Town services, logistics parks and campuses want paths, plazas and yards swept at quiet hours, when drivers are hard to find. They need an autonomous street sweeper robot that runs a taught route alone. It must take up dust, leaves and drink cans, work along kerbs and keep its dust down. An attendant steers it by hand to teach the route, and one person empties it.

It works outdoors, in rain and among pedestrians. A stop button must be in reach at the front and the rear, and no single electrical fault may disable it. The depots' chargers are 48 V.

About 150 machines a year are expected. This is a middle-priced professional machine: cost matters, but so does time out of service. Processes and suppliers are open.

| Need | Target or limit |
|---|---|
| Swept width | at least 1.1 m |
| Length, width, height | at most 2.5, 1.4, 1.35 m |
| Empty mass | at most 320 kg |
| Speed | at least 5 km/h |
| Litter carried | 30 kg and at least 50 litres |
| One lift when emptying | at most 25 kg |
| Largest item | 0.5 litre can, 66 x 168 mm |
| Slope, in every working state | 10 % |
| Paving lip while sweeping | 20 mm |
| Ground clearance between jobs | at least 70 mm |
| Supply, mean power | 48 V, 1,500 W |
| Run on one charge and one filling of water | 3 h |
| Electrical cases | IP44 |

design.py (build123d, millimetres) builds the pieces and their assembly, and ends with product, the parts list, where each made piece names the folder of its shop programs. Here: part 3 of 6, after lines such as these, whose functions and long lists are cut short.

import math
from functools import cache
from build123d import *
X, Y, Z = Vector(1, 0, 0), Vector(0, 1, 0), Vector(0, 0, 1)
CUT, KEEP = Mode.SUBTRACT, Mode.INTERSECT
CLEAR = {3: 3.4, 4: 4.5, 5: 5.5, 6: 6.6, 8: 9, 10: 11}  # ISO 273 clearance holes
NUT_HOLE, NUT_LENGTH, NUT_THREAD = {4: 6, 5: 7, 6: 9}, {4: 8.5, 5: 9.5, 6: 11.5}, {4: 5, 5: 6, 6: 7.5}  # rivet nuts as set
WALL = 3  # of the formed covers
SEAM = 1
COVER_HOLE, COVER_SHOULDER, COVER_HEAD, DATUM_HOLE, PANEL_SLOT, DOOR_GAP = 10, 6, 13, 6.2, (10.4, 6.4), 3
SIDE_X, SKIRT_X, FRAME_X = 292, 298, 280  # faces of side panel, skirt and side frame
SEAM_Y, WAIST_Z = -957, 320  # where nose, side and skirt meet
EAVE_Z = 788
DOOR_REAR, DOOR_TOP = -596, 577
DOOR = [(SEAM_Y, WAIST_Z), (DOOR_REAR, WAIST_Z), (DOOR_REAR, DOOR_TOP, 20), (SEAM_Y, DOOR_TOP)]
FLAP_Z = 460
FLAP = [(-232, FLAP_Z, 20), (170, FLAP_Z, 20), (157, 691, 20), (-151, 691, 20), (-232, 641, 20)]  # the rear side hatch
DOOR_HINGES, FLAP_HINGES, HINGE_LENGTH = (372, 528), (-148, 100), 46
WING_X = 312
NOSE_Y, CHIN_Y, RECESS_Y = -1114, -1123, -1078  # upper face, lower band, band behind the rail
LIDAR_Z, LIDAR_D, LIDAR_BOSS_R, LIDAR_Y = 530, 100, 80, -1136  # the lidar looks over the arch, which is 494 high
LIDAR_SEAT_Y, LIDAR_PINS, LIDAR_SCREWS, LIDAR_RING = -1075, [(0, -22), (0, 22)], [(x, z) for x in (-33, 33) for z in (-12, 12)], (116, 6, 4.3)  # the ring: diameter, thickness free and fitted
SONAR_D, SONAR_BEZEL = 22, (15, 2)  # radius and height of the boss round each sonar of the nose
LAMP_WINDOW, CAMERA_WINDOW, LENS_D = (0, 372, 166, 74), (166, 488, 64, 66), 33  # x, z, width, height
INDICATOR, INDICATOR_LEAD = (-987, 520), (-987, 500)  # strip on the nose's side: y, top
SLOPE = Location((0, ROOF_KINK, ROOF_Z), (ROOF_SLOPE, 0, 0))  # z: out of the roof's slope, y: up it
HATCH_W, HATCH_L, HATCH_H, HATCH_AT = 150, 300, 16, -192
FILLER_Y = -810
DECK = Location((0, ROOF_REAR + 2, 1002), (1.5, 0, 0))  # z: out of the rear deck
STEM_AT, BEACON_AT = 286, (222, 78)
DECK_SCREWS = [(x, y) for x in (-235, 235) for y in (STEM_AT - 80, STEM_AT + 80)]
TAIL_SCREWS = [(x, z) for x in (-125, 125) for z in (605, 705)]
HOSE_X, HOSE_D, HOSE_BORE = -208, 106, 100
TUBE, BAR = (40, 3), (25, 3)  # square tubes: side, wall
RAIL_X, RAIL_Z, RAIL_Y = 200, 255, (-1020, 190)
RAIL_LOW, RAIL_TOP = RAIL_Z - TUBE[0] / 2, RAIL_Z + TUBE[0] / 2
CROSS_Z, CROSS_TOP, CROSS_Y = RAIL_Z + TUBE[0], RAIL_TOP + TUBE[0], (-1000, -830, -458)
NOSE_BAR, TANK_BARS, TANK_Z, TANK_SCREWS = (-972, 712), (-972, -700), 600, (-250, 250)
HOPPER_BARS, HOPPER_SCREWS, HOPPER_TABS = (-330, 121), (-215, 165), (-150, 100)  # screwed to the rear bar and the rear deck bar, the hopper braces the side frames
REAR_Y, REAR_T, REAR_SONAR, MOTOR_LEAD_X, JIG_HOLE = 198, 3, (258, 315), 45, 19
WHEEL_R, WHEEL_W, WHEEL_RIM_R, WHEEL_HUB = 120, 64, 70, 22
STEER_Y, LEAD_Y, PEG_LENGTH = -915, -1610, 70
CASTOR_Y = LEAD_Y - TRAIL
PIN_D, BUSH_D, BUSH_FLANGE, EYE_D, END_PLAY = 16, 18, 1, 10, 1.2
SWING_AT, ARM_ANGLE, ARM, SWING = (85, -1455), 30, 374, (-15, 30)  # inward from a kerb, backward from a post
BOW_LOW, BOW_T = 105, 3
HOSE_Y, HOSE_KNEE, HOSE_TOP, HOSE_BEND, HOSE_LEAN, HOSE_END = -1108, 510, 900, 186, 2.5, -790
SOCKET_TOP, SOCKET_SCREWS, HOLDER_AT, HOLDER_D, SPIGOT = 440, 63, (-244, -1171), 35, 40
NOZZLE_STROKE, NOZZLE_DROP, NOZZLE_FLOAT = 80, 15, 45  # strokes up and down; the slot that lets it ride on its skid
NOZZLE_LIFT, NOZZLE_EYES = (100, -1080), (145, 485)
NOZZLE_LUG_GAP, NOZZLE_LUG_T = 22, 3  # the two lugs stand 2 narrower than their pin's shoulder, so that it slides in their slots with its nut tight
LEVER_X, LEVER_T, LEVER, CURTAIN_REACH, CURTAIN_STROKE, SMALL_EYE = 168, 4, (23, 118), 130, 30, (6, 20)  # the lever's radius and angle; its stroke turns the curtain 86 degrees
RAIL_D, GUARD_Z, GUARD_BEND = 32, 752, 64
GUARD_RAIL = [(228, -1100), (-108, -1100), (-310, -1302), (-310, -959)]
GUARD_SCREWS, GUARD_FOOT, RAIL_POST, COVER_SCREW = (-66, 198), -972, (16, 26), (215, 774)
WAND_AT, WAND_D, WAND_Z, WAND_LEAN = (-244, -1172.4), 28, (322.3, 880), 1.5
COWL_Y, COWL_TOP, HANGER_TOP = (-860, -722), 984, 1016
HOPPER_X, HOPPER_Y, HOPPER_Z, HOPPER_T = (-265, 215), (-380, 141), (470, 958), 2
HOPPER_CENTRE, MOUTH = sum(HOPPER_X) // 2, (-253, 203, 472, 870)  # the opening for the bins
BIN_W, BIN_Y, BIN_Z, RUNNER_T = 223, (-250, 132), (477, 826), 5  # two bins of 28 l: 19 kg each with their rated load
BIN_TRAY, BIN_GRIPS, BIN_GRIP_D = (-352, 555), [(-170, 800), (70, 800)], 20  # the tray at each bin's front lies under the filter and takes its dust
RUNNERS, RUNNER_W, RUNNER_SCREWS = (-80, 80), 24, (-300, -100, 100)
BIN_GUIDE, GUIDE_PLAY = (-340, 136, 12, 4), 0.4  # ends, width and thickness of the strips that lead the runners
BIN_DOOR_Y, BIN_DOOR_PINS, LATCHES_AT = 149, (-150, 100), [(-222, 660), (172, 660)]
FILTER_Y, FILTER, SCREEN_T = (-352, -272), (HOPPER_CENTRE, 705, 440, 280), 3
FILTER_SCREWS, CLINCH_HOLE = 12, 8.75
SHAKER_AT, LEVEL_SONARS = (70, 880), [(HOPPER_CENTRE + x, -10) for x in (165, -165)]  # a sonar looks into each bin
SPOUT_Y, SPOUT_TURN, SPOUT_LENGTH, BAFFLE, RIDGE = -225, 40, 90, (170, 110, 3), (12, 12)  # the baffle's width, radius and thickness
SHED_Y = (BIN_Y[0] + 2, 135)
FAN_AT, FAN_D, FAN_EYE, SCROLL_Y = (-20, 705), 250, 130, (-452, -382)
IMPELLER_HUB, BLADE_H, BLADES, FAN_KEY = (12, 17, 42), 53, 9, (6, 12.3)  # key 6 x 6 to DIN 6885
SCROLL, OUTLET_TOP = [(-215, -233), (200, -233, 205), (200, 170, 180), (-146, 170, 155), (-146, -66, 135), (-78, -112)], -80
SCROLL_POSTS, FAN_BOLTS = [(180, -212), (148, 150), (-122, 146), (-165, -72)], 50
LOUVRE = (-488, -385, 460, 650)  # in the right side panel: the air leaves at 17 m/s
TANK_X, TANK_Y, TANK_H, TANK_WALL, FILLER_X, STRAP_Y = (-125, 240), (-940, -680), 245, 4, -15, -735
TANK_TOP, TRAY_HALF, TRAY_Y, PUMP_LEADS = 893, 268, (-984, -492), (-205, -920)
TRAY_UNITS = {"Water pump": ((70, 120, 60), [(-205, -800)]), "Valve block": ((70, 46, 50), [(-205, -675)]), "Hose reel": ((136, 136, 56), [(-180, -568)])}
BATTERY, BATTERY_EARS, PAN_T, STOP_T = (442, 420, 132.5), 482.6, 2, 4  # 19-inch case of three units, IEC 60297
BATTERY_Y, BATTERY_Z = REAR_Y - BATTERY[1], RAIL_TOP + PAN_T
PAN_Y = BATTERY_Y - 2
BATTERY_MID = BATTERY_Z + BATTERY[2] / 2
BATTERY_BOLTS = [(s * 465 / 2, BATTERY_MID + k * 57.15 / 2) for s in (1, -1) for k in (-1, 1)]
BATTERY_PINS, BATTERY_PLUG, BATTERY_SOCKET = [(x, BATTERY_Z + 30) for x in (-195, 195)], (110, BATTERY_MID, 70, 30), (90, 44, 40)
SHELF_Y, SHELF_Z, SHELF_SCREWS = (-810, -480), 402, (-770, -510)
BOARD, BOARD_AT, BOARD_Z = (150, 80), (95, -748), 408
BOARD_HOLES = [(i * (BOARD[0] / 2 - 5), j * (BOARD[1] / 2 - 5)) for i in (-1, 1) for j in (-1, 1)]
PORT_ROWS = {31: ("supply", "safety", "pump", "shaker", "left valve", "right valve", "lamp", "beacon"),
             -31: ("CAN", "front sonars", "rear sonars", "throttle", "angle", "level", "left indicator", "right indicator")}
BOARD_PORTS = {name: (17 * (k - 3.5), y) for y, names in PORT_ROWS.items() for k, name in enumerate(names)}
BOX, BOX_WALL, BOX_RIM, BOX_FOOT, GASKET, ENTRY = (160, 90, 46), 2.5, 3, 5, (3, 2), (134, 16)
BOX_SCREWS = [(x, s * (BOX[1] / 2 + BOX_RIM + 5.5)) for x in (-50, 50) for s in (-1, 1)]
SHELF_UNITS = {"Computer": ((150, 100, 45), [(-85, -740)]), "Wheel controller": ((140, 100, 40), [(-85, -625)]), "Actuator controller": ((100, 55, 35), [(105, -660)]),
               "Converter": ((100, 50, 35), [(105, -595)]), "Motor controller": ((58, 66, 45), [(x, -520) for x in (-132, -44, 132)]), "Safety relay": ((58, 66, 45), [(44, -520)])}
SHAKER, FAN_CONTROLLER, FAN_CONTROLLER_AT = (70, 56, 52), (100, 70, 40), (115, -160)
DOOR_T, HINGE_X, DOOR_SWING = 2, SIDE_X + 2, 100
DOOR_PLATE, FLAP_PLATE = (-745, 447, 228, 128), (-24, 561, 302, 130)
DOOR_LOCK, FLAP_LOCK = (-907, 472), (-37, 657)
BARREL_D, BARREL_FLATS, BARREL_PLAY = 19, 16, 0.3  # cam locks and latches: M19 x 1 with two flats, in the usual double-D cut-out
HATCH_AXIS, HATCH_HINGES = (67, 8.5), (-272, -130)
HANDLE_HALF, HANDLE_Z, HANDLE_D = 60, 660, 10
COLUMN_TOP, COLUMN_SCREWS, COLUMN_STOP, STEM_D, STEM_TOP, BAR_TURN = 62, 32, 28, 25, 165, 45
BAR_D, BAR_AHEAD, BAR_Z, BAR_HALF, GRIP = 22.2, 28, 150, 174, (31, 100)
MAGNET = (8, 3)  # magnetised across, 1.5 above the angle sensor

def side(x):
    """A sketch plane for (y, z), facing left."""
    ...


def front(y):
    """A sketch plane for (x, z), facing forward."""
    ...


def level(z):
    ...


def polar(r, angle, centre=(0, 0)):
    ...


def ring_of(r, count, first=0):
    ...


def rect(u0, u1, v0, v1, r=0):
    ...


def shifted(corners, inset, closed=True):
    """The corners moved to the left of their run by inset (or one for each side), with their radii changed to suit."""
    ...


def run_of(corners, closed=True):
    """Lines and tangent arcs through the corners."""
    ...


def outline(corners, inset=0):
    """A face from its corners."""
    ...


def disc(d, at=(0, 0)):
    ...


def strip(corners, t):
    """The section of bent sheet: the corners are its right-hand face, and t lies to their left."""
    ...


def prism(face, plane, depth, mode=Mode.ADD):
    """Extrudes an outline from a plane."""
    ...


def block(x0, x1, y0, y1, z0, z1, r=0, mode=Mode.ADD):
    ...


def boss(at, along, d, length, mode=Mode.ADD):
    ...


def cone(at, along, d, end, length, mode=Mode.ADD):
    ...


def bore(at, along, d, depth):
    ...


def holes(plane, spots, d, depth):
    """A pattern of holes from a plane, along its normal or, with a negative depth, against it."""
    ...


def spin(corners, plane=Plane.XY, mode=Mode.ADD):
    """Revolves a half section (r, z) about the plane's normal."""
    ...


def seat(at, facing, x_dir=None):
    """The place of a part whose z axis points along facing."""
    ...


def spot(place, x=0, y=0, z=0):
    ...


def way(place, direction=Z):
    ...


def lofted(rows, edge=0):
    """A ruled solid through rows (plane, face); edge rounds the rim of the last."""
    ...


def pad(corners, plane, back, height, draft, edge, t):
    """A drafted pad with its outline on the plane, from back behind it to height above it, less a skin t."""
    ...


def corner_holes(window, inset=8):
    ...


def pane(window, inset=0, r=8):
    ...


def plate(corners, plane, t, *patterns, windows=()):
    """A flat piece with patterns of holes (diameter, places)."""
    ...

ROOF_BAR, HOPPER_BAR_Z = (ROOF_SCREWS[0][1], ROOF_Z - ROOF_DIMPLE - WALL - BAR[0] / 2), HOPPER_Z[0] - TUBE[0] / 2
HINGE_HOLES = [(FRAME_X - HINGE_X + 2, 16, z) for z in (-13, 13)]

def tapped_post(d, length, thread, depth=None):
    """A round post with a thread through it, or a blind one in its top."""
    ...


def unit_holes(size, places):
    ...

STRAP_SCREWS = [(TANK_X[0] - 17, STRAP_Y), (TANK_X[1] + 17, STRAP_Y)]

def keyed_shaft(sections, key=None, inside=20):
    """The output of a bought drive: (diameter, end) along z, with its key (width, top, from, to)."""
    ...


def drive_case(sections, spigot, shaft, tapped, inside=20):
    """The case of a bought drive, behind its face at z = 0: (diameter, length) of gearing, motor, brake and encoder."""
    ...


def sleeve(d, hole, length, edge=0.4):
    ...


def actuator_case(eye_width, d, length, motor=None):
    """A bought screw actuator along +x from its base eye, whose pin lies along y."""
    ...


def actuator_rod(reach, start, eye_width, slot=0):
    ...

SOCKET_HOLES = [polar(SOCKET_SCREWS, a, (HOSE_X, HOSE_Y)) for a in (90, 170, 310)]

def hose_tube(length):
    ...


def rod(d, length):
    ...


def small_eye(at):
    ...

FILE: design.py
def make_curtain_actuator_rod():
    with BuildPart() as p:
        boss((19 + CURTAIN_STROKE, 0, 0), X, 9, CURTAIN_REACH - 19 - CURTAIN_STROKE)
        small_eye(CURTAIN_REACH)
    return p.part


def make_nozzle_actuator():
    return actuator_case(22 - END_PLAY, 34, 240)


def make_nozzle_actuator_rod():
    return actuator_rod(NOZZLE_EYES[1] - NOZZLE_EYES[0], 31 + NOZZLE_STROKE, NOZZLE_LUG_GAP - END_PLAY)


WAND_SEAT = Location((*WAND_AT, WAND_Z[0]), (-WAND_LEAN, 0, 0))


def make_suction_hose():
    corner = HOSE_Y + (HOSE_TOP - HOSE_KNEE) * math.tan(math.radians(HOSE_LEAN))
    with BuildPart() as p:
        with BuildSketch(Plane((HOSE_X, HOSE_Y, SOCKET_TOP))):
            Circle(HOSE_D / 2)
            Circle(HOSE_BORE / 2, mode=CUT)
        sweep(path=side(HOSE_X) * run_of([(HOSE_Y, SOCKET_TOP), (HOSE_Y, HOSE_KNEE, 600), (corner, HOSE_TOP, HOSE_BEND), (HOSE_END, HOSE_TOP)], closed=False))
    return p.part


def make_hose_clamp():
    with BuildPart() as p:
        add(sleeve(HOSE_D + 2, HOSE_D, 12, 0))
        block(-12, 12, -HOSE_D / 2 - 11, -HOSE_D / 2 - 0.5, 0, 12)
        prism(hexagon(7), Plane((12, -HOSE_D / 2 - 6, 6), z_dir=X), 6)
    return p.part


SOCKET_T = 4
SOCKET_FLOOR = CROSS_TOP + BOW_T + SOCKET_T


def make_socket_flange():
    with BuildPart() as p:
        boss((HOSE_X, HOSE_Y, SOCKET_FLOOR), -Z, 2 * SOCKET_SCREWS + 14, SOCKET_T)
        boss((*HOLDER_AT, SOCKET_FLOOR), -Z, HOLDER_D + 10, SOCKET_T)
        block(HOSE_X + 59, 0, HOSE_Y - 80, HOSE_Y + 80, CROSS_TOP, SOCKET_FLOOR, mode=CUT)
        holes(level(SOCKET_FLOOR), [(HOSE_X, HOSE_Y)], HOSE_BORE - 3, -SOCKET_T)
        holes(level(SOCKET_FLOOR), SOCKET_HOLES, 4, -SOCKET_T)
        holes(level(SOCKET_FLOOR), [HOLDER_AT], 8, -SOCKET_T)
    return p.part


def make_hose_socket():
    return sleeve(HOSE_D + 4, HOSE_D, SOCKET_TOP - SOCKET_FLOOR, 0)


def make_wand_holder():
    return sleeve(HOLDER_D, HOLDER_D - 3, SOCKET_TOP - SOCKET_FLOOR - 8, 0)


def make_hose_spigot():
    return hose_tube(SOCKET_TOP + SPIGOT - SOCKET_FLOOR)


def make_spray_wand():
    with BuildPart() as p:
        boss((0, 0, 0), Z, WAND_D, WAND_Z[1] - WAND_Z[0])
        chamfer(p.edges(), 2)
    return p.part


def rail_centre():
    return run_of([GUARD_RAIL[0], *[(*c, GUARD_BEND) for c in GUARD_RAIL[1:3]], GUARD_RAIL[3]], closed=False)


CLIP_AT, CLIP_EYE, CLIP_T = (GUARD_RAIL[3][0], -1122), (-283, -1140), 12
RAIL_SEATS = [*(seat((x, RECESS_Y + WALL, GUARD_Z), Y) for x in GUARD_SCREWS), seat((GUARD_RAIL[3][0] + RAIL_D / 2, GUARD_FOOT, GUARD_Z), X), seat((*CLIP_AT, GUARD_Z - RAIL_D / 2), -Z)]


def make_rail_post():
    return tapped_post(*RAIL_POST, 8, 18)


def make_guard_rail():
    with BuildPart() as p:
        with BuildSketch(Plane((*GUARD_RAIL[0], GUARD_Z), z_dir=-X)):
            Circle(RAIL_D / 2)
            Circle(RAIL_D / 2 - 3, mode=CUT)
        sweep(path=level(GUARD_Z) * rail_centre())
        for at in RAIL_SEATS:
            bore(spot(at, z=1), -way(at), RAIL_POST[0] + 0.25, 20)
    return p.part


def make_rail_cover():
    y = GUARD_RAIL[0][1]
    with BuildPart() as p:
        prism([(178, -1122, 2), (SIDE_X, -1122, 24), (SIDE_X, -1062, 2), (272, -1062), (250, RECESS_Y), (178, RECESS_Y)], level(716), EAVE_Z - 718)
        prism([(170, -1118), (SIDE_X - 4, -1118, 20), (SIDE_X - 4, -1050), (170, -1050)], level(700), 33, CUT)
        prism([(-1087, 732), (-1050, 732), (-1050, 738), (-1078, 738)], side(170), SIDE_X - 174, CUT)
        prism([(236, -1118), (SIDE_X - 4, -1118, 20), (SIDE_X - 4, -1066), (272, -1066), (250, -1082), (236, -1082)], level(730), EAVE_Z - 736, CUT)
        holes(side(178), [(y, GUARD_Z)], RAIL_D + 0.4, GUARD_RAIL[0][0] - 177)
        prism(rect(160, GUARD_SCREWS[1] + 9, GUARD_Z - 9, GUARD_Z + 9, 8), front(RECESS_Y), 20, CUT)
        holes(front(RECESS_Y), [COVER_SCREW], 3.3, 14)
        bore((*polar(24, -42, (SIDE_X - 24, -1098)), 700), Z, 1.6, 100)  # seam
    return p.part


def make_rail_spacer():
    return sleeve(RAIL_POST[0], CLEAR[8], -GUARD_RAIL[3][0] - RAIL_D / 2 - FRAME_X)


def make_wand_clip():
    top = GUARD_Z - RAIL_D / 2
    centre = spot(WAND_SEAT, z=top - CLIP_T / 2 - WAND_Z[0])
    with BuildPart() as p:
        prism([(CLIP_AT[0] - 13, CLIP_AT[1] + 13, 6), (CLIP_AT[0] - 13, centre.Y - 22, 20), (centre.X + 21, centre.Y - 22, 20), (centre.X + 21, centre.Y + 15, 8), (CLIP_AT[0] + 38, centre.Y + 36, 10), (CLIP_AT[0] + 13, CLIP_AT[1] + 13, 6)],
              level(top), -CLIP_T)
        holes(level(top), [(centre.X, centre.Y)], WAND_D + 1.5, -CLIP_T)
        holes(level(top), [CLIP_AT], CLEAR[8], -CLIP_T)
        holes(level(top), [CLIP_EYE], 16, -CLIP_T)
        holes(level(top), [(HOSE_X, HOSE_Y + 10)], HOSE_D + 3, -CLIP_T)
    return p.part


HANGER_SCREWS, SADDLE_SCREWS = [(HOSE_X, y) for y in (-835, -780)], [(HOSE_X + x, -878) for x in (-9, 9)]


@cache
def cowl_form(t):
    half = HOSE_D / 2 + 10
    with BuildPart() as p:
        prism(outline([(HOSE_X - half - 3, 880), (HOSE_X + half + 3, 880), (HOSE_X + half, COWL_TOP, 52), (HOSE_X - half, COWL_TOP, 52)], t), front(COWL_Y[1]), COWL_Y[1] - COWL_Y[0])
        prism([(COWL_Y[1] - t, 960), (COWL_Y[1] + 5, 960), (COWL_Y[1] + 5, 1000), (COWL_Y[1] - t - 8, 1000)], side(HOSE_X - 80), 160, CUT)
        prism([(COWL_Y[0] - 5, 880), (COWL_Y[0] + t, 880), (COWL_Y[0] + 6 + t, 1000), (COWL_Y[0] - 5, 1000)], side(HOSE_X - 80), 160, CUT)
        split(bisect_by=Plane(SLOPE), keep=Keep.TOP)
    return p.part


def make_hose_cowl():
    with BuildPart() as p:
        add(cowl_form(0))
        add(cowl_form(WALL), mode=CUT)
        holes(front(COWL_Y[0] + 12), [(HOSE_X, HOSE_TOP)], HOSE_D + 2, 20)
        for at in HANGER_SCREWS:
            cone((*at, COWL_TOP - 1), -Z, 9, 8.4, 12)
            cone((*at, COWL_TOP - 13), Z, 3.6, 3.3, 13, CUT)
    return p.part


def make_hanger_arm():
    with BuildPart() as p:
        prism([(-858, COWL_TOP), (-738, COWL_TOP), (-738, COWL_TOP + 12, 2), (-858, HANGER_TOP, 4), (-893, HANGER_TOP, 3), (-893, 988), (-858, 988)], side(HOSE_X - 19), 38)
        holes(level(COWL_TOP), HANGER_SCREWS, CLEAR[4], 4)
        holes(level(COWL_TOP + 4), HANGER_SCREWS, 9, 40)
        holes(level(988), SADDLE_SCREWS, CLEAR[5], 30)
    return p.part


def make_hanger_saddle():
    with BuildPart() as p:
        block(HOSE_X - 22, HOSE_X + 22, -893, -863, 951, 988, 4)
        block(HOSE_X - 31, HOSE_X + 31, -884, -872, 981, 988, 3)
        block(HOSE_X - 27, HOSE_X + 27, -882, -874, 951, 981, 3)
        holes(front(-860), [(HOSE_X, HOSE_TOP)], HOSE_D + 0.4, 50)
        holes(level(988), SADDLE_SCREWS, 3.8, -16)
    return p.part


# ---------------------------------------------------------------- hopper, filter and fan
HOPPER_MID = sum(HOPPER_Z) / 2
TAB_SEATS = [DECK * seat((x, DECK_SCREWS[1][1] + BAR[0] / 2, -WALL - BAR[0] / 2), Y, -X) for x in HOPPER_TABS]
GLAND_AT = (150, -302)


def channel(xs, base, rim, t, ys):
    """A U of sheet along y, with its web at base and its edges at rim."""
    corners = [(xs[0], rim), (xs[0], base, 2 * t), (xs[1], base, 2 * t), (xs[1], rim)]
    prism(strip(corners if rim > base else corners[::-1], t), front(ys[1]), ys[1] - ys[0])


def make_hopper_floor():
    with BuildPart() as p:
        channel(HOPPER_X, HOPPER_Z[0], HOPPER_MID, HOPPER_T, HOPPER_Y)
    return p.part


def make_hopper_roof():
    with BuildPart() as p:
        channel(HOPPER_X, HOPPER_Z[1], HOPPER_MID, HOPPER_T, HOPPER_Y)
        holes(level(HOPPER_Z[1]), [GLAND_AT], 12, -HOPPER_T)
        holes(level(HOPPER_Z[1]), LEVEL_SONARS, SONAR_D, -HOPPER_T)
    return p.part


DUCT_HOLE = (HOSE_BORE + 0.4, [(HOSE_X, HOSE_TOP)])
FILTER_HOLES = [*corner_holes(FILTER, FILTER_SCREWS), (SHAKER_AT[0], FILTER[1] + FILTER[3] / 2 - FILTER_SCREWS)]  # the fifth screw clamps the root of the shaker's tab to the filter's frame


def make_hopper_front():
    return plate(rect(*HOPPER_X, *HOPPER_Z, 3), front(HOPPER_Y[0]), 2, (FAN_EYE, [FAN_AT]), DUCT_HOLE)


def make_filter_wall():
    return plate(outline(rect(*HOPPER_X, *HOPPER_Z, 5), HOPPER_T), front(FILTER_Y[0]), 3, DUCT_HOLE, (CLINCH_HOLE, FILTER_HOLES), windows=[pane(FILTER, 26, 15)])


def make_hopper_flange():
    return plate(rect(HOPPER_X[0] - 3, HOPPER_X[1] + 3, HOPPER_BAR_Z - 16, HOPPER_Z[1], 3), front(HOPPER_Y[1] + 2), 2, (CLEAR[6], [(x, HOPPER_BAR_Z) for x in HOPPER_SCREWS]), windows=[rect(*MOUTH, 1)])


def make_hopper_tab():
    return plate([(-40, HOPPER_Z[1] - TAB_SEATS[0].position.Z), (40, HOPPER_Z[1] - TAB_SEATS[0].position.Z), (14, 10, 6), (-14, 10, 6)], Plane.XY, 3, (CLEAR[6], [(0, 0)]))


def make_door_pin():
    with BuildPart() as p:
        spin([(0, 0), (5, 0), (5, 16), (3, 20), (0, 20)])
    return p.part


SEAL_T = 9  # hollow, so that 100 N all round squeeze it to 6; its hollow is left out


def make_door_seal():
    return plate(outline(rect(*MOUTH, 3), -14), front(HOPPER_Y[1] + 2 + SEAL_T), SEAL_T, windows=[outline(rect(*MOUTH, 3), -2)])

DUCT_START = HOSE_END - 45


def mitred_tube(length):
    """A piece of the duct along z, from its mitre to its square end."""
    with BuildPart() as p:
        add(Pos(0, 0, -HOSE_BORE / 2) * hose_tube(length + HOSE_BORE / 2))
        split(bisect_by=Plane.XY.rotated((0, -SPOUT_TURN / 2, 0)), keep=Keep.TOP)
    return p.part


def make_inlet_duct():
    return mitred_tube(SPOUT_Y - DUCT_START)


def make_inlet_spout():
    return mitred_tube(SPOUT_LENGTH)


def make_inlet_baffle():  # x: along the jet, from the lip; z: from the roof
    width, r, t = BAFFLE
    with BuildPart() as p:
        prism(strip([(0, -r - 5), (0, 0, r), (-r - 20, 0)], t), front(width / 2), width)
    return p.part


RIDGE_TOP = HOPPER_Z[1] - HOPPER_T - BAFFLE[1] - 5


def make_bin_ridge():  # roofs the gap between the bins and ties the baffle's lip
    with BuildPart() as p:
        block(-RIDGE[0] / 2, RIDGE[0] / 2, *SHED_Y, -RIDGE[1] / 2, RIDGE[1] / 2)
    return p.part


def make_litter_wall():  # shuts the way to the filter over the bins' fronts; the filter's upper screws pass its notches
    (left, right), low, top = (x + s * HOPPER_T for x, s in zip(HOPPER_X, (1, -1))), BIN_Z[1] + 2, HOPPER_Z[1] - HOPPER_T
    notches = [rect(x - 7, x + 7, low - 9, z + 7, 6) for x, z in FILTER_HOLES if z > FILTER[1]]
    return plate([(left, low), (right, low), (right, top, 3), (left, top, 3)], front(SHED_Y[0]), 2, DUCT_HOLE, windows=[*notches, *(rect(x - 6, x + 6, low + 22, top - 14, 5) for x in range(-130, 191, 20))])


def make_shed_strip():  # leads litter past the gap beside a bin
    wall, low = HOPPER_X[0] + HOPPER_T - HOPPER_CENTRE, BIN_Z[1] + 6
    with BuildPart() as p:
        prism(strip([(wall, low + 38), (wall, low + 16, 4), (wall + 16, low)], 2), front((SHED_Y[1] - SHED_Y[0]) / 2), SHED_Y[1] - SHED_Y[0])
    return p.part


def make_panel_filter():
    with BuildPart() as p:
        prism(pane(FILTER), front(FILTER_Y[1]), FILTER_Y[1] - FILTER_Y[0])
        u, v, w, h = FILTER
        add([Solid.extrude(level(v - h / 2 + 24) * outline([(x - 7, FILTER_Y[1] + 1), (x, FILTER_Y[1] - 60), (x + 7, FILTER_Y[1] + 1)]), Z * (h - 48)) for x in range(u - 184, u + 185, 16)], mode=CUT)
        holes(front(FILTER_Y[1]), FILTER_HOLES, CLEAR[6], 80)
    return p.part


def make_leaf_screen():  # clamped on the filter's frame, which it shakes
    (u, v, w, h), (x, z) = FILTER, SHAKER_AT
    corners = [*pane(FILTER)[:3], (x + 75, v + h / 2, 10), (x + 58, z + 20, 10), (x - 58, z + 20, 10), (x - 75, v + h / 2, 10), pane(FILTER)[3]]
    return plate(corners, front(FILTER_Y[1] + SCREEN_T), SCREEN_T, (CLEAR[6], FILTER_HOLES), (NUT_HOLE[4], unit_holes(SHAKER, [SHAKER_AT])),
                 windows=[rect(u + i - 6, u + i + 6, v + j - 55, v + j + 55, 5) for i in range(-180, 181, 20) for j in (-60, 60)])


def make_bin_tub():
    with BuildPart() as p:
        prism(strip([BIN_TRAY, (BIN_TRAY[0], BIN_Z[0], 4), (BIN_Y[1], BIN_Z[0], 4), (BIN_Y[1], BIN_Z[1])], 2), side(2 - BIN_W / 2), BIN_W - 4)
        holes(level(BIN_Z[0]), [(x, y) for x in RUNNERS for y in RUNNER_SCREWS], CLEAR[5], 2)
    return p.part


def make_bin_side():
    return plate([(BIN_TRAY[0], BIN_Z[0], 4), (BIN_Y[1], BIN_Z[0], 4), (BIN_Y[1], BIN_Z[1], 2), (BIN_Y[0], BIN_Z[1], 2), (BIN_Y[0], BIN_TRAY[1], 6), (*BIN_TRAY, 2)], side(-1), 2, (BIN_GRIP_D + 0.3, BIN_GRIPS))


def make_bin_front():
    return plate(rect(2 - BIN_W / 2, BIN_W / 2 - 2, BIN_Z[0] + 2, BIN_Z[1]), front(BIN_Y[0] + 2), 2, windows=[rect(x - 6, x + 6, 680, 800, 5) for x in range(-90, 91, 20)])


def make_bin_grip():
    return sleeve(BIN_GRIP_D, BIN_GRIP_D - 4, BIN_W, 0)


def make_bin_runner():
    with BuildPart() as p:
        block(-RUNNER_W / 2, RUNNER_W / 2, RUNNER_SCREWS[0] - 30, RUNNER_SCREWS[-1] + 24, -RUNNER_T, 0, 8)
        with Locations(*[Pos(0, y, -RUNNER_T) * Rot(180, 0, 0) for y in RUNNER_SCREWS]):
            CounterSinkHole(CLEAR[5] / 2, 6.1, counter_sink_angle=90)
    return p.part


def make_bin_guide():
    first, last, width, t = BIN_GUIDE
    return plate([(-width / 2, first), (width / 2, first), (width / 2, last - 30), (1.5, last, 1), (-1.5, last, 1), (-width / 2, last - 30)], level(HOPPER_Z[0] + HOPPER_T), t)


HANDLE_FEET = [(x, HANDLE_Z) for x in (-HANDLE_HALF, HANDLE_HALF)]


def double_d(at, turn=0):
    """The cut-out that keeps a lock's barrel from turning."""
    with BuildSketch() as s:
        with Locations(at):
            Circle((BARREL_D + BARREL_PLAY) / 2)
            Rectangle(2 * BARREL_D, BARREL_FLATS + BARREL_PLAY, rotation=turn, mode=KEEP)
    return s.sketch.face()


def barrel(depth):
    with BuildPart() as p:
        spin([(6.05, -depth), (10, -depth), (10, -3), (13, -3), (13, 0), (BARREL_D / 2, 0), (BARREL_D / 2, 6), (6.05, 6)])
        for s in (-1, 1):
            block(-BARREL_D / 2, BARREL_D / 2, s * BARREL_FLATS / 2, s * BARREL_D, 0, 6, mode=CUT)
    return p.part


def make_bin_door():
    return plate(rect(MOUTH[0] - 16, MOUTH[1] + 16, HOPPER_BAR_Z - 14, MOUTH[3] + 16, 12), front(BIN_DOOR_Y + 3), 3, (NUT_HOLE[5], TAIL_SCREWS), (CLEAR[5], HANDLE_FEET),
                 (10.6, [(x, HOPPER_BAR_Z) for x in BIN_DOOR_PINS]), windows=[double_d(at) for at in LATCHES_AT])


def make_latch_barrel():
    return barrel(7)


def make_latch_cam():  # it swings in free and then draws the door 4 mm home; that stroke is left out
    grip = BIN_DOOR_Y - HOPPER_Y[1] + 0.05
    with BuildPart() as p:
        boss((0, 0, -grip - 1), Z, 12, grip + 7)
        prism(rect(-9, 39, -8, 8, 6), level(-grip), -3)
        prism(rect(-9, 9, -3, 3, 2), level(6.1), 18)
        boss((0, 0, 5), Z, 6, 2)
    return p.part


def handle_centre():
    return run_of([(-HANDLE_HALF, 0), (-HANDLE_HALF, 42, 15), (HANDLE_HALF, 42, 15), (HANDLE_HALF, 0)], closed=False)


def make_bin_handle():
    with BuildPart() as p:
        with BuildSketch(Plane((-HANDLE_HALF, 0, 0), z_dir=Y)):
            Circle(HANDLE_D / 2)
        sweep(path=handle_centre())
        holes(front(0), [(x, 0) for x, _ in HANDLE_FEET], 5, -12)
    return p.part


FAN_SEAT = seat((FAN_AT[0], SCROLL_Y[0] - 5, FAN_AT[1]), Y, X)


def make_fan_scroll():
    with BuildPart() as p:
        prism(strip(SCROLL, 1.5), front(0), SCROLL_Y[1] - SCROLL_Y[0])
    return p.part


def make_scroll_post():
    return tapped_post(14, SCROLL_Y[1] - SCROLL_Y[0], 6, 16)


def make_fan_plate():
    outlet = SCROLL[0][0]
    corners = [(outlet, -234.5, 3), (203, -234.5, 20), (203, 130, 15), (160, 174, 15), (-110, 174, 15), (-150, 140, 15), (-150, 0, 30), (outlet, OUTLET_TOP + 4, 3)]
    return plate(corners, front(0), 5, (70.4, [(0, 0)]), (CLEAR[6], ring_of(FAN_BOLTS, 4, 45) + SCROLL_POSTS), (4, unit_holes(FAN_CONTROLLER, [FAN_CONTROLLER_AT])))


def make_fan_motor():
    return drive_case([(128, 12), (120, 100), (100, 20)], (70, 3), 24, (6, ring_of(FAN_BOLTS, 4, 45)))


def make_fan_motor_shaft():
    with BuildPart() as p:
        add(keyed_shaft([(24, 12), (18.98, 41)], (5.96, 11.9, 16, 38)))
        bore((0, 0, 41), -Z, 6, 16)
    return p.part


def make_impeller_hub():
    low, back, high = IMPELLER_HUB
    with BuildPart() as p:
        spin([(10, low), (19.5, low), (20, low + 0.5), (20, back), (25, back), (25, high - 1), (24, high), (10, high), (9.5, high - 0.5), (9.5, low + 0.5)])
        block(0, FAN_KEY[1], -FAN_KEY[0] / 2, FAN_KEY[0] / 2, low, high, mode=CUT)
    return p.part


def make_impeller_disc():
    return plate(disc(FAN_D), level(IMPELLER_HUB[1]), -3, windows=[disc(40.3)])


def make_impeller_blade():
    with BuildPart() as p:
        prism(strip([polar(FAN_EYE / 2 + 4, 0), (*polar(95, -18), 100), polar(FAN_D / 2 - 4, -30)], 2), level(IMPELLER_HUB[1]), BLADE_H)
    return p.part


def make_impeller_ring():
    return plate(disc(FAN_D), level(IMPELLER_HUB[1] + BLADE_H), 2, windows=[disc(FAN_EYE)])


TONGUE = Vector(SCROLL[0][0], OUTLET_TOP) - Vector(*SCROLL[-1])


def make_scroll_tongue():
    return plate(rect(0, math.floor(TONGUE.length) - 1, 0, SCROLL_Y[1] - SCROLL_Y[0]), Plane.XY, 1.5)


def make_exhaust_louvre():  # takes the air from the scroll out through the side panel; a finger doesn't pass its slats
    (y0, y1, z0, z1), inner = LOUVRE, FAN_AT[0] + SCROLL[0][0] - 1
    mouth = rect(SCROLL_Y[0] - 2, y1, FAN_AT[1] + SCROLL[0][1] - 1, FAN_AT[1] + OUTLET_TOP + 1, 4)
    funnel = lambda t: lofted([(side(x), outline(corners, t)) for x, corners in ((inner, mouth), (-SIDE_X + 16, rect(*LOUVRE, 8)), (-SIDE_X - 2, rect(*LOUVRE, 8)))])
    with BuildPart() as p:
        add(funnel(0))
        prism(outline(rect(*LOUVRE, 8), -7), side(-SIDE_X), -2)
        add(funnel(2), mode=CUT)
        for y in range(y0 + 9, y1 - 12, 12):
            prism([(-SIDE_X + 11, y), (-SIDE_X + 11, y + 1.8), (-SIDE_X - 1, y + 7.8), (-SIDE_X - 1, y + 6)], level(z0 + 1), z1 - z0 - 2)
    return p.part


# ---------------------------------------------------------------- tank, battery and electrics
def tank_form(t):
    low, top = TANK_Z + 3, TANK_Z + 3 + TANK_H
    with BuildPart() as p:
        corners = [(TANK_X[0], low, 24), (TANK_X[1], low, 24), (TANK_X[1], top, 24), (150, top, 24), (120, top - 14, 24), (90, top, 24), (TANK_X[0], top, 24)]
        prism(outline(corners, t), front(TANK_Y[1] - t), TANK_Y[1] - TANK_Y[0] - 2 * t)
        fillet(p.edges().filter_by(lambda e: abs((e @ 0).Y - (e @ 1).Y) < 1e-4), 16 - t)
        neck = shifted([(52, top - 4), (30, top + 10, 10), (30, TANK_TOP, 7), (0, TANK_TOP)], t, closed=False)
        spin([(0, top - 20), (neck[0][0], top - 20), *neck], Plane((FILLER_X, FILLER_Y, 0)))
    return p.part


TANK_OUTLET, TANK_LEVEL = (TANK_X[0], -790, TANK_Z + 32), (60, TANK_Y[1], TANK_Z + 50)


def make_water_tank():
    with BuildPart() as p:
        add(tank_form(0))
        add(tank_form(TANK_WALL), mode=CUT)
        bore((FILLER_X, FILLER_Y, TANK_TOP), -Z, 40, 8)
        bore(TANK_OUTLET, X, 14, 8)
        bore(TANK_LEVEL, -Y, 14, 8)
    return p.part


def plug(d, head, height, length, hole=0):
    with BuildPart() as p:
        spin([(hole / 2, -length), (d / 2 - 0.5, -length), (d / 2, -length + 1), (d / 2, 0), (head / 2, 0), (head / 2, height, min(height / 2, 2)), (hole / 2, height)])
    return p.part


def make_hose_reel():
    size = d, _, h = TRAY_UNITS["Hose reel"][0]
    with BuildPart() as p:
        spin([(0, 0), (d / 2, 0), (d / 2, h, 8), (0, h)])
        block(-d / 2 - 12, d / 2 + 12, -10, 10, 0, 3, 3)
        holes(Plane.XY, unit_holes(size, [(0, 0)]), CLEAR[4], 3)
    return p.part


def make_tank_strap():
    low, top = TANK_Z + 3, TANK_Z + 3 + TANK_H + 1.5
    a, b = TANK_X[0] - 2, TANK_X[1] + 2
    with BuildPart() as p:
        prism(strip([(b + 26, low + 1.5), (b, low + 1.5, 1.5), (b, top, 3), (a, top, 3), (a, low + 1.5, 1.5), (a - 26, low + 1.5)], 1.5), front(STRAP_Y + 15), 30)
        holes(level(low), STRAP_SCREWS, CLEAR[5], 1.5)
    return p.part


def make_battery():
    w, d, h = BATTERY
    with BuildPart() as p:
        block(-w / 2, w / 2, BATTERY_Y, REAR_Y, BATTERY_Z, BATTERY_Z + h)
        chamfer(p.edges().filter_by(Axis.Y).group_by(Axis.Z)[0], 2)
        prism(pane((0, BATTERY_MID, BATTERY_EARS, h), r=3), front(REAR_Y + 3), 3)
        holes(front(REAR_Y + 3), BATTERY_BOLTS, CLEAR[6], 3)
        for x, z in BATTERY_PINS:
            spin([(0, 0), (6, 0), (6, 24), (3, 32), (0, 32)], Plane((x, BATTERY_Y, z), z_dir=-Y))
            prism(outline(rect(REAR_Y - 9, REAR_Y + 42, BATTERY_MID - 55, BATTERY_MID + 55, 10)) - outline(rect(REAR_Y - 20, REAR_Y + 34, BATTERY_MID - 47, BATTERY_MID + 47, 4)), side(x - 5), 10)  # handle
        prism(pane(BATTERY_PLUG, -0.2, 4), front(BATTERY_Y), -18, CUT)
    return p.part


def make_battery_socket():
    with BuildPart() as p:
        add(flanged_unit(BATTERY_SOCKET))
        prism(pane((0, 0, *BATTERY_PLUG[2:]), r=4), Plane.XY, -STOP_T - 18)
    return p.part


def hat(half, top, t, ys):
    """A top hat of sheet along y that stands on the rails: outer half width, outer face of its web."""
    foot = RAIL_TOP + t
    prism(strip([(RAIL_X + 16, foot), (half, foot, t), (half, top, 2 * t), (-half, top, 2 * t), (-half, foot, t), (-RAIL_X - 16, foot)], t), front(ys[1]), ys[1] - ys[0])


PAN_HALF = BATTERY[0] / 2 + 1 + PAN_T


def make_battery_tray():
    with BuildPart() as p:
        channel((-PAN_HALF, PAN_HALF), RAIL_TOP, RAIL_TOP + 22, PAN_T, (PAN_Y, REAR_Y - REAR_T))
    return p.part


def make_battery_stop():  # the battery's two pins find its holes before the plug meets the socket, and hold its front down
    u, v = BATTERY_PLUG[:2]
    corners = [(-PAN_HALF, RAIL_TOP), (PAN_HALF, RAIL_TOP), (PAN_HALF, v + 28, 10), (u - 70, v + 28, 10), (u - 110, BATTERY_Z + 50, 10), (-PAN_HALF, BATTERY_Z + 50, 10)]
    return plate(corners, front(PAN_Y), STOP_T, (12.5, BATTERY_PINS), (4, unit_holes(BATTERY_SOCKET, [(u, v)])), windows=[pane(BATTERY_PLUG, -1, 4)])


def make_electronics_shelf():
    with BuildPart() as p:
        hat(186, SHELF_Z, 2, SHELF_Y)
        holes(level(RAIL_TOP), [(s * RAIL_X, y) for s in (-1, 1) for y in SHELF_SCREWS], CLEAR[6], 2)
        holes(level(SHELF_Z), [h for size, places in SHELF_UNITS.values() for h in unit_holes(size, places)], NUT_HOLE[4], -2)
        for d, places in ((4.2, BOARD_HOLES), (NUT_HOLE[4], BOX_SCREWS)):
            holes(level(SHELF_Z), [(BOARD_AT[0] + u, BOARD_AT[1] + v) for u, v in places], d, -2)
    return p.part


def make_control_board():
    return plate(pane((0, 0, *BOARD), r=3), Plane.XY, 1.6, (3.2, BOARD_HOLES))


def box_plan(inset):
    return pane((0, 0, *BOX[:2]), inset, 6 - inset)


def make_board_cover():
    rim, top = GASKET[1], BOX[2]
    with BuildPart() as p:
        prism(box_plan(0), level(rim), top - rim)
        fillet(p.edges().group_by(Axis.Z)[-1], 3)
        prism(box_plan(-BOX_RIM), level(rim), BOX_FOOT - rim)
        for x, y in BOX_SCREWS:
            prism(pane((x, y - math.copysign(3, y), 16, 17), r=5), level(rim), BOX_FOOT - rim)
            boss((x, y, 0), Z, 10, rim)
        prism(box_plan(BOX_WALL), level(rim), top - rim - BOX_WALL, CUT)
        for y in PORT_ROWS:
            prism(pane((0, y, *ENTRY), r=5), level(top), -BOX_WALL, CUT)
        holes(level(top), [(0, 0)], 8, -BOX_WALL)
        holes(Plane.XY, BOX_SCREWS, CLEAR[4], BOX_FOOT)
    return p.part


def make_board_gasket():
    return plate(box_plan(-BOX_RIM), Plane.XY, GASKET[0], windows=[box_plan(BOX_WALL)])


def make_cable_entry():  # without its slit and the lips that close on the leads
    with BuildPart() as p:
        prism(pane((0, 0, *ENTRY), -2, 7), Plane.XY, 3)
        prism(pane((0, 0, *ENTRY), -0.2, 5.2), Plane.XY, -6)
        holes(level(3), sorted({(x, 0) for x, _ in BOARD_PORTS.values()}), 5, -9)
    return p.part


def flanged_unit(size, fins=False, rows=(-1,)):
    """A bought unit on two lugs, with its rows of keyed sockets."""
    w, d, h = size
    with BuildPart() as p:
        block(-w / 2, w / 2, -d / 2, d / 2, 0, h - 8, 4)
        block(-w / 2 - 12, w / 2 + 12, -10, 10, 0, 3, 3)
        for s in rows:
            prism(pane((0, s * (d / 2 - 10), w - 12, 14), r=1), level(h - 8), 8)
        if fins:
            add([Solid.make_box(2, d - 26, 8, Plane((x, -d / 2 + 22, h - 8))) for x in range(-w // 2 + 6, w // 2 - 6, 8)])
        holes(Plane.XY, unit_holes(size, [(0, 0)]), CLEAR[4], 3)
    return p.part


# ---------------------------------------------------------------- doors, hatch, sensors and handlebar
def make_side_door():
    notches = [rect(DOOR_REAR - 4.5, DOOR_REAR + 9, z - HINGE_LENGTH / 2 - 1, z + HINGE_LENGTH / 2 + 1, 1) for z in DOOR_HINGES]
    return plate(outline(DOOR, SEAM), side(SIDE_X - DOOR_T), DOOR_T, (NUT_HOLE[4], corner_holes(DOOR_PLATE, 10)), windows=[*notches, double_d(DOOR_LOCK), pane(DOOR_PLATE, 22)])


def make_side_hatch():
    notches = [rect(y - HINGE_LENGTH / 2 - 1, y + HINGE_LENGTH / 2 + 1, FLAP_Z - 9, FLAP_Z + 6.5, 1) for y in FLAP_HINGES]
    return plate(outline(FLAP, SEAM), side(SIDE_X - DOOR_T), DOOR_T, (NUT_HOLE[4], corner_holes(FLAP_PLATE, 10)), windows=[*notches, double_d(FLAP_LOCK, 90), pane(FLAP_PLATE, 22)])


def cover_plate(window, plane, t, inset):
    return plate(pane(window), plane, t, (CLEAR[4], corner_holes(window, inset)))


def make_door_plate():
    return cover_plate(DOOR_PLATE, side(SIDE_X), 2, 10)


def make_hatch_window():
    return cover_plate(FLAP_PLATE, side(SIDE_X), 3, 10)


def make_lamp_window():
    return cover_plate(LAMP_WINDOW, front(CHIN_Y), 3, 8)


def make_camera_window():
    return plate(pane(CAMERA_WINDOW), front(NOSE_Y), 3, (CLEAR[4], corner_holes(CAMERA_WINDOW)), (LENS_D + 0.5, [CAMERA_WINDOW[:2]]))


def window_unit(window, depth):
    with BuildPart() as p:
        prism(pane((0, 0, *window[2:]), r=5), Plane.XY, -8)
        prism(pane((0, 0, *window[2:]), 15, 5), level(2), -depth)
        holes(Plane.XY, corner_holes((0, 0, *window[2:])), 4, -8)
    return p.part


def make_camera():
    with BuildPart() as p:
        add(window_unit(CAMERA_WINDOW, 35))
        spin([(0, 0), (LENS_D / 2, 0), (LENS_D / 2, WALL + 3.5, 1), (0, WALL + 3.5)])
    return p.part


def make_hinge_leaf():
    half, back = HINGE_LENGTH / 2, FRAME_X - HINGE_X
    with BuildPart() as p:
        boss((0, 0, -half), Z, 8, half)
        boss((0, 0, 0), Z, 4, half - 3)
        block(back, -3, -1, 1, -half, 0)
        block(back, back + 2, -1, 24, -half, half)
        holes(side(back), [(y, z) for _, y, z in HINGE_HOLES], CLEAR[4], 2)
    return p.part


def make_hinge_knuckle():
    half, face = HINGE_LENGTH / 2, SIDE_X - DOOR_T - HINGE_X
    with BuildPart() as p:
        boss((0, 0, 0.05), Z, 8, half - 0.05)
        block(face - 2, 0, -4.5, -2, 0.05, half)
        block(face - 2, face, -22, -3, -half, half)
        add([Rot(0, 0, -DOOR_SWING) * Solid.make_box(w, 1.6, h, Plane((-5.6, 1, z))) for w, z, h in ((1.5, -3, 4), (3, 0.05, 3))])  # its stop
        bore((0, 0, 0), Z, 4.1, half - 2.8)
    return p.part


def make_lock_barrel():
    return barrel(12)


def make_lock_cam():
    with BuildPart() as p:
        boss((0, 0, -14), Z, 12, 18)
        prism(rect(-9, 36, -8, 8, 6), level(-13.1), -3)
        block(-4, 4, -1, 1, 0, 4, mode=CUT)
    return p.part


def ring_nut(d, outer, height):
    return sleeve(outer, d, height, 0.4)


def make_roof_hatch():
    (x, z), y = HATCH_AXIS, (HATCH_AT - HATCH_L / 2, HATCH_AT + HATCH_L / 2)
    with BuildPart() as p:
        add(pad(rect(-HATCH_W / 2, HATCH_W / 2 + 20, *y, 18), level(0.2), 0, HATCH_H - 0.2, 8, 4, 0))
        prism([(-100, 0), (x + 8, 0.2, 8), (x + 8, HATCH_H + 0.4, 8), (-100, HATCH_H + 0.4)], front(0), 400, KEEP)
        block(-HATCH_W / 2 + 5, x - 9, y[0] + 5, y[1] - 5, 0, HATCH_H - 3, 14, CUT)
        for at in HATCH_HINGES:
            for s in (-1, 1):
                prism(pane((x - 1, at + s * 9.5, 22, 12), r=0), Plane.XY, 20, CUT)
        bore((x, y[0], z), Y, 4.1, HATCH_L)
    return p.part


HATCH_BLOCK_SCREWS = [(46, y) for y in HATCH_HINGES]


def make_hatch_block():
    x, z = HATCH_AXIS
    with BuildPart() as p:
        prism([(38, 0), (x + 6, 0), (x + 6, z + 6, 5.9), (x - 6, z + 6, 4), (x - 6, 10), (38, 10)], front(15), 30)
        block(x - 13, x + 7, -4, 4, 0, 20, mode=CUT)
        bore((x, -15, z), Y, 4.4, 30)
        holes(Plane.XY, [(HATCH_BLOCK_SCREWS[0][0], 0)], 3.4, 10)
    return p.part


def make_hatch_pin():
    return rod(4, HATCH_L / 2 - 10)


def make_wing_post():
    with BuildPart() as p:
        length = WING_X - WALL - FRAME_X
        spin([(0, 0), (7.6, 0), (8, 0.4), (8, length - 3, 0.8), (15, length - 3), (15, length), (0, length)])
        bore((0, 0, 0), Z, 6, 16)
    return p.part


LIDAR_DEPTH = LIDAR_SEAT_Y - LIDAR_Y - WALL


def make_lidar():
    (d, _, gap), r = LIDAR_RING, LIDAR_D / 2 - 1.5
    with BuildPart() as p:
        spin([(0, -LIDAR_DEPTH), (42, -LIDAR_DEPTH), (r, -25), (r, -gap - 3), (d / 2, -gap - 3), (d / 2, -gap), (r, -gap), (r, 2), (0, 2)])
        add([Solid.make_cone(6, 3, 2.5, Plane((*at, 2))) for at in [(0, 0), *ring_of(14, 6), *ring_of(27, 12), *ring_of(40, 18)]])
        for at in LIDAR_PINS:
            boss((*at, -LIDAR_DEPTH), -Z, 3.95, 4)
        holes(level(-LIDAR_DEPTH), LIDAR_SCREWS, 4, 9)
    return p.part


def make_lidar_ring():
    d, t, gap = LIDAR_RING
    return plate(disc(d), level(-gap), t, (LIDAR_D + 0.5, [(0, 0)]))


def make_stop_button():
    with BuildPart() as p:
        spin([(0, -45), (11, -45), (11, 0), (14, 0), (14, 3), (12, 4), (12, 12), (15, 16), (15, 28, 3), (0, 28)])  # 22 mm fitting to IEC 60947-5-1
    return p.part


def make_reset_button():
    with BuildPart() as p:
        spin([(0, -40), (11, -40), (11, 0), (14.5, 0), (14.5, 10, 2), (11.5, 10), (11.5, 9), (0, 9)])  # 22 mm fitting to IEC 60947-5-1
    return p.part


def make_beacon():
    with BuildPart() as p:
        spin([(0, -18), (11, -18), (11, 0), (20, 0), (20, 36, 17), (0, 36)])  # 22 mm fitting to IEC 60947-5-1
    return p.part


def make_antenna():
    with BuildPart() as p:
        spin([(0, -12), (4, -12), (4, 0), (9, 0), (9, 6), (6, 8), (6, 48), (4, 50), (4, 62, 2), (0, 62)])
    return p.part


def make_indicator_strip():
    return plate(rect(-5, 5, 0, INDICATOR[1] - WAIST_Z - 4, 2), Plane.XY, 2)


def make_steering_column():
    with BuildPart() as p:
        spin([(STEM_D / 2 + 0.2, 2), (40, 2), (40, 9), (22, 9, 3), (22, COLUMN_TOP, 2), (STEM_D / 2 + 1, COLUMN_TOP), (STEM_D / 2 + 0.2, COLUMN_TOP - 1)])
        holes(level(2), ring_of(COLUMN_SCREWS, 4, 45), CLEAR[5], 7)
        for s in (-1, 1):  # the slot in which the stop screw's head runs
            bore((0, 0, COLUMN_STOP), (*polar(1, 90 + s * BAR_TURN), 0), 13.1, 30)
        prism([(0, 0), polar(45, 90 - BAR_TURN), polar(45, 90 + BAR_TURN)], level(COLUMN_STOP - 6.7), 13.4, CUT)
    return p.part


def make_handlebar_stem():
    with BuildPart() as p:
        boss((0, 0, 2), Z, STEM_D, STEM_TOP - 2)
        chamfer(p.edges(), 1)
        bore((0, 0, 2), Z, MAGNET[0] + 0.1, MAGNET[1])
        bore((0, STEM_D / 2 + 1, COLUMN_STOP), -Y, 8, STEM_D + 2)
    return p.part


def make_angle_sensor():  # reads the magnet without touching the stem
    with BuildPart() as p:
        boss((0, 0, -WALL), -Z, 38, 16)
        boss((0, 0, -WALL), Z, 13.8, WALL + 0.5)
        block(-8, 8, -33, 33, -WALL - 4, -WALL, 6)
        holes(level(-WALL), [(0, -26), (0, 26)], CLEAR[4], -4)
    return p.part


def make_bar_clamp():  # without its slits and screws
    with BuildPart() as p:
        boss((0, 0, BAR_Z - 26), Z, 35, STEM_TOP + 3 - BAR_Z + 26)
        prism(rect(-BAR_AHEAD - 19, 0, BAR_Z - 19, BAR_Z + 19, 12), side(-22), 44)
        bore((0, 0, BAR_Z - 26), Z, STEM_D, STEM_TOP - BAR_Z + 26)
        bore((-30, -BAR_AHEAD, BAR_Z), X, BAR_D, 60)
    return p.part


def make_handlebar():
    return sleeve(BAR_D, BAR_D - 4, 2 * BAR_HALF, 0)


def make_grip():
    d, length = GRIP
    with BuildPart() as p:
        spin([(BAR_D / 2 - 0.35, -length), (d / 2 + 1.5, -length), (d / 2 + 1.5, -length + 5), (d / 2, -length + 7), (d / 2, 6, 10), (0, 6), (0, 0), (BAR_D / 2 - 0.35, 0)])
    return p.part


def bar_control(width, body):
    """A bought control on a clamp ring; body is its outline as (rearward, up). The ring's slit and screw are left out"""
    with BuildPart() as p:
        boss((-width / 2, 0, 0), X, 36, width)
        prism(body, side(-width / 2), width)
        bore((-width / 2, 0, 0), X, BAR_D, width)
    return p.part


def make_thumb_throttle():
    return bar_control(22, [(-12, 0), (-8, -44, 5), (18, -44, 5), (12, 0)])


def make_switch_pod():
    return bar_control(28, [(-6, 0), (-6, -40, 3), (24, -40, 3), (24, -12, 3), (14, 0)])


def make_bar_display():
    return bar_control(24, [(-22, 6, 3), (22, 6, 3), (22, 22, 3), (-22, 19, 3)])


# ---------------------------------------------------------------- standard parts
def hexagon(flats):
    return ring_of(flats / math.sqrt(3), 6)


@cache
def standard(name):
    """A screw, nut, washer or pin by its catalogue name."""
    kind, size = name.split()[:2]
    d, *rest = [float(v) for v in size.lstrip("M").split("x")]
    key = {3: 2, 4: 2.5, 5: 3, 6: 4, 8: 5, 10: 6, 12: 6, 16: 8}.get(d)
    flats = {4: 7, 5: 8, 6: 10, 8: 13, 10: 16, 12: 18, 16: 24}.get(d)
    with BuildPart() as p:
        if kind == "ISO7380":
            r, h = {3: 2.85, 4: 3.8, 5: 4.75, 6: 5.25, 8: 7, 10: 8.75}[d], 0.55 * d
            spin([(0, -rest[0]), (d / 2, -rest[0]), (d / 2, 0), (r, 0), (r, 0.3 * h), (0.8 * r, 0.65 * h), (0.45 * r, h), (0, h)])
            prism(hexagon(key), level(h), -0.5 * h, CUT)
        elif kind == "ISO4762":
            r = {5: 4.25, 6: 5, 8: 6.5, 10: 8}[d]
            spin([(0, -rest[0]), (d / 2, -rest[0]), (d / 2, 0), (r, 0), (r, 0.9 * d), (0.9 * r, d), (0, d)])
            prism(hexagon(key + 1 + (d > 8)), level(d), -0.5 * d, CUT)
        elif kind == "ISO10642":
            spin([(0, -rest[0]), (d / 2, -rest[0]), (d / 2, -0.62 * d), (1.12 * d, 0), (0, 0)])
            prism(hexagon(key), Plane.XY, -0.4 * d, CUT)
        elif kind == "ISO7379":
            thread, length = SHOULDER_THREAD[d]
            r, h = {6: (5, 4.5), 10: (8, 7), 16: (12, 11)}[d]
            spin([(0, -rest[0] - length), (thread / 2, -rest[0] - length), (thread / 2, -rest[0]), (d / 2 - 0.02, -rest[0]), (d / 2 - 0.02, 0), (r, 0), (r, h - 1), (r - 1, h), (0, h)])
            prism(hexagon(d / 2), level(h), -0.5 * h, CUT)
        elif kind == "ISO4017":
            boss((0, 0, 0), -Z, d, rest[0])
            prism(hexagon(flats), Plane.XY, {6: 4, 8: 5.3, 10: 6.4}[d])
        elif kind == "TAPPING":
            r = {3.5: 3.3, 4.2: 4, 4.8: 4.55, 6.3: 6}[d]
            spin([(0, -rest[0]), (0.1 * d, -rest[0]), (d / 2, 0.8 * d - rest[0]), (d / 2, 0), (r, 0), (r, 0.48 * d), (0.65 * r, 0.83 * d), (0, 0.83 * d)])
        elif kind == "ISO7040":
            h, top = {5: (4.7, 6.2), 8: (6.8, 9.2), 10: (8.4, 11.4), 12: (10.8, 14.4), 16: (14.8, 19.6)}[d]
            prism(hexagon(flats), Plane.XY, h)
            boss((0, 0, h), Z, 0.9 * flats, top - h)
            bore((0, 0, 0), Z, d, top)
        elif kind == "ISO7089":
            add(sleeve(*{10: (20, 10.5, 2), 16: (30, 17, 3)}[d], 0))
        elif kind == "WASHER":
            add(sleeve(rest[0], d + 0.4, 2, 0))
        elif kind == "CLINCH":
            add(sleeve(11, d, 4, 0))
            add(Pos(0, 0, -0.9) * sleeve(CLINCH_HOLE, d, 0.9, 0))
        elif kind == "STANDOFF":
            add(sleeve(4.2, d, rest[0], 0))
        elif kind == "ISO2338":
            boss((0, 0, 0), Z, d, rest[0])
    return p.part


def rivet_nut(d):  # without its flush head and the bulge behind the sheet
    with BuildPart() as p:
        spin([(d / 2 + 0.3, 0), (NUT_HOLE[d] / 2, 0), (NUT_HOLE[d] / 2, -NUT_LENGTH[d]), (d / 2, -NUT_LENGTH[d]), (d / 2, NUT_THREAD[d] - NUT_LENGTH[d]), (d / 2 + 0.3, NUT_THREAD[d] - NUT_LENGTH[d])])
    return p.part


def make_panel_screw():
    r = COVER_HEAD / 2
    with BuildPart() as p:
        spin([(0, -12), (2.5, -12), (2.5, -WALL), (COVER_SHOULDER / 2, -WALL), (COVER_SHOULDER / 2, 0), (r, 0), (r, 1), (r - 2.5, 2.6), (0, 2.6)])
        prism(hexagon(3), level(2.6), -2, CUT)
    return p.part


SHOULDER_THREAD = {6: (5, 9.5), 10: (8, 13), 16: (12, 18)}
BEARINGS = {6204: (20, 28.6, 47, 14), 6207: (35, 46.9, 72, 17)}


def bearing_ring(number, outer):
    hole, middle, outside, width = BEARINGS[number]
    with BuildPart() as p:
        add(sleeve(outside, middle + 0.2, width, 0) if outer else sleeve(middle, hole, width, 0))
        if not outer:
            chamfer(p.edges().filter_by(GeomType.CIRCLE).group_by(SortBy.RADIUS)[0], 1)
    return p.part


# ---------------------------------------------------------------- places
SIDES = (1, -1)
WHEELS = [seat((0, y, WHEEL_R), X, Z) for y in (STEER_Y, LEAD_Y)]
STEERING = Pos(0, STEER_Y, 0)
CASTOR = Pos(0, CASTOR_Y, 0)

UNITS = [Pos(s * SWING_AT[0], SWING_AT[1], 0) * Rot(0, 0, -90 + s * (90 - ARM_ANGLE)) for s in SIDES]
SPINDLES = [unit * Pos(ARM, 0, 0) for unit in UNITS]
OVER = Rot(180, 0, 0)
COLUMN = DECK * Pos(0, STEM_AT, 0)
HANDLEBAR = COLUMN * Pos(0, -BAR_AHEAD, BAR_Z)
NOZZLE_SEAT = seat((*NOZZLE_LIFT, NOZZLE_EYES[1]), Y, -Z)
NOZZLE_PINS = [seat((NOZZLE_LIFT[0] - 15 * s, NOZZLE_LIFT[1], z), -s * X) for s, z in zip(SIDES, NOZZLE_EYES)]
LIDAR_SEAT = seat((0, LIDAR_Y + WALL, LIDAR_Z), -Y, X)
LOCKS = [seat((SIDE_X - DOOR_T, *DOOR_LOCK), X, -Y), seat((SIDE_X - DOOR_T, *FLAP_LOCK), X, Z)]
LATCHES = [seat((x, BIN_DOOR_Y, z), Y, -s * X) for s, (x, z) in zip(SIDES, LATCHES_AT)]
BINS = [Pos(HOPPER_CENTRE + s * (BIN_W + 3) / 2, 0, 0) for s in SIDES]
JET = Pos(HOSE_X, SPOUT_Y, 0) * Rot(0, 0, 90 - SPOUT_TURN)
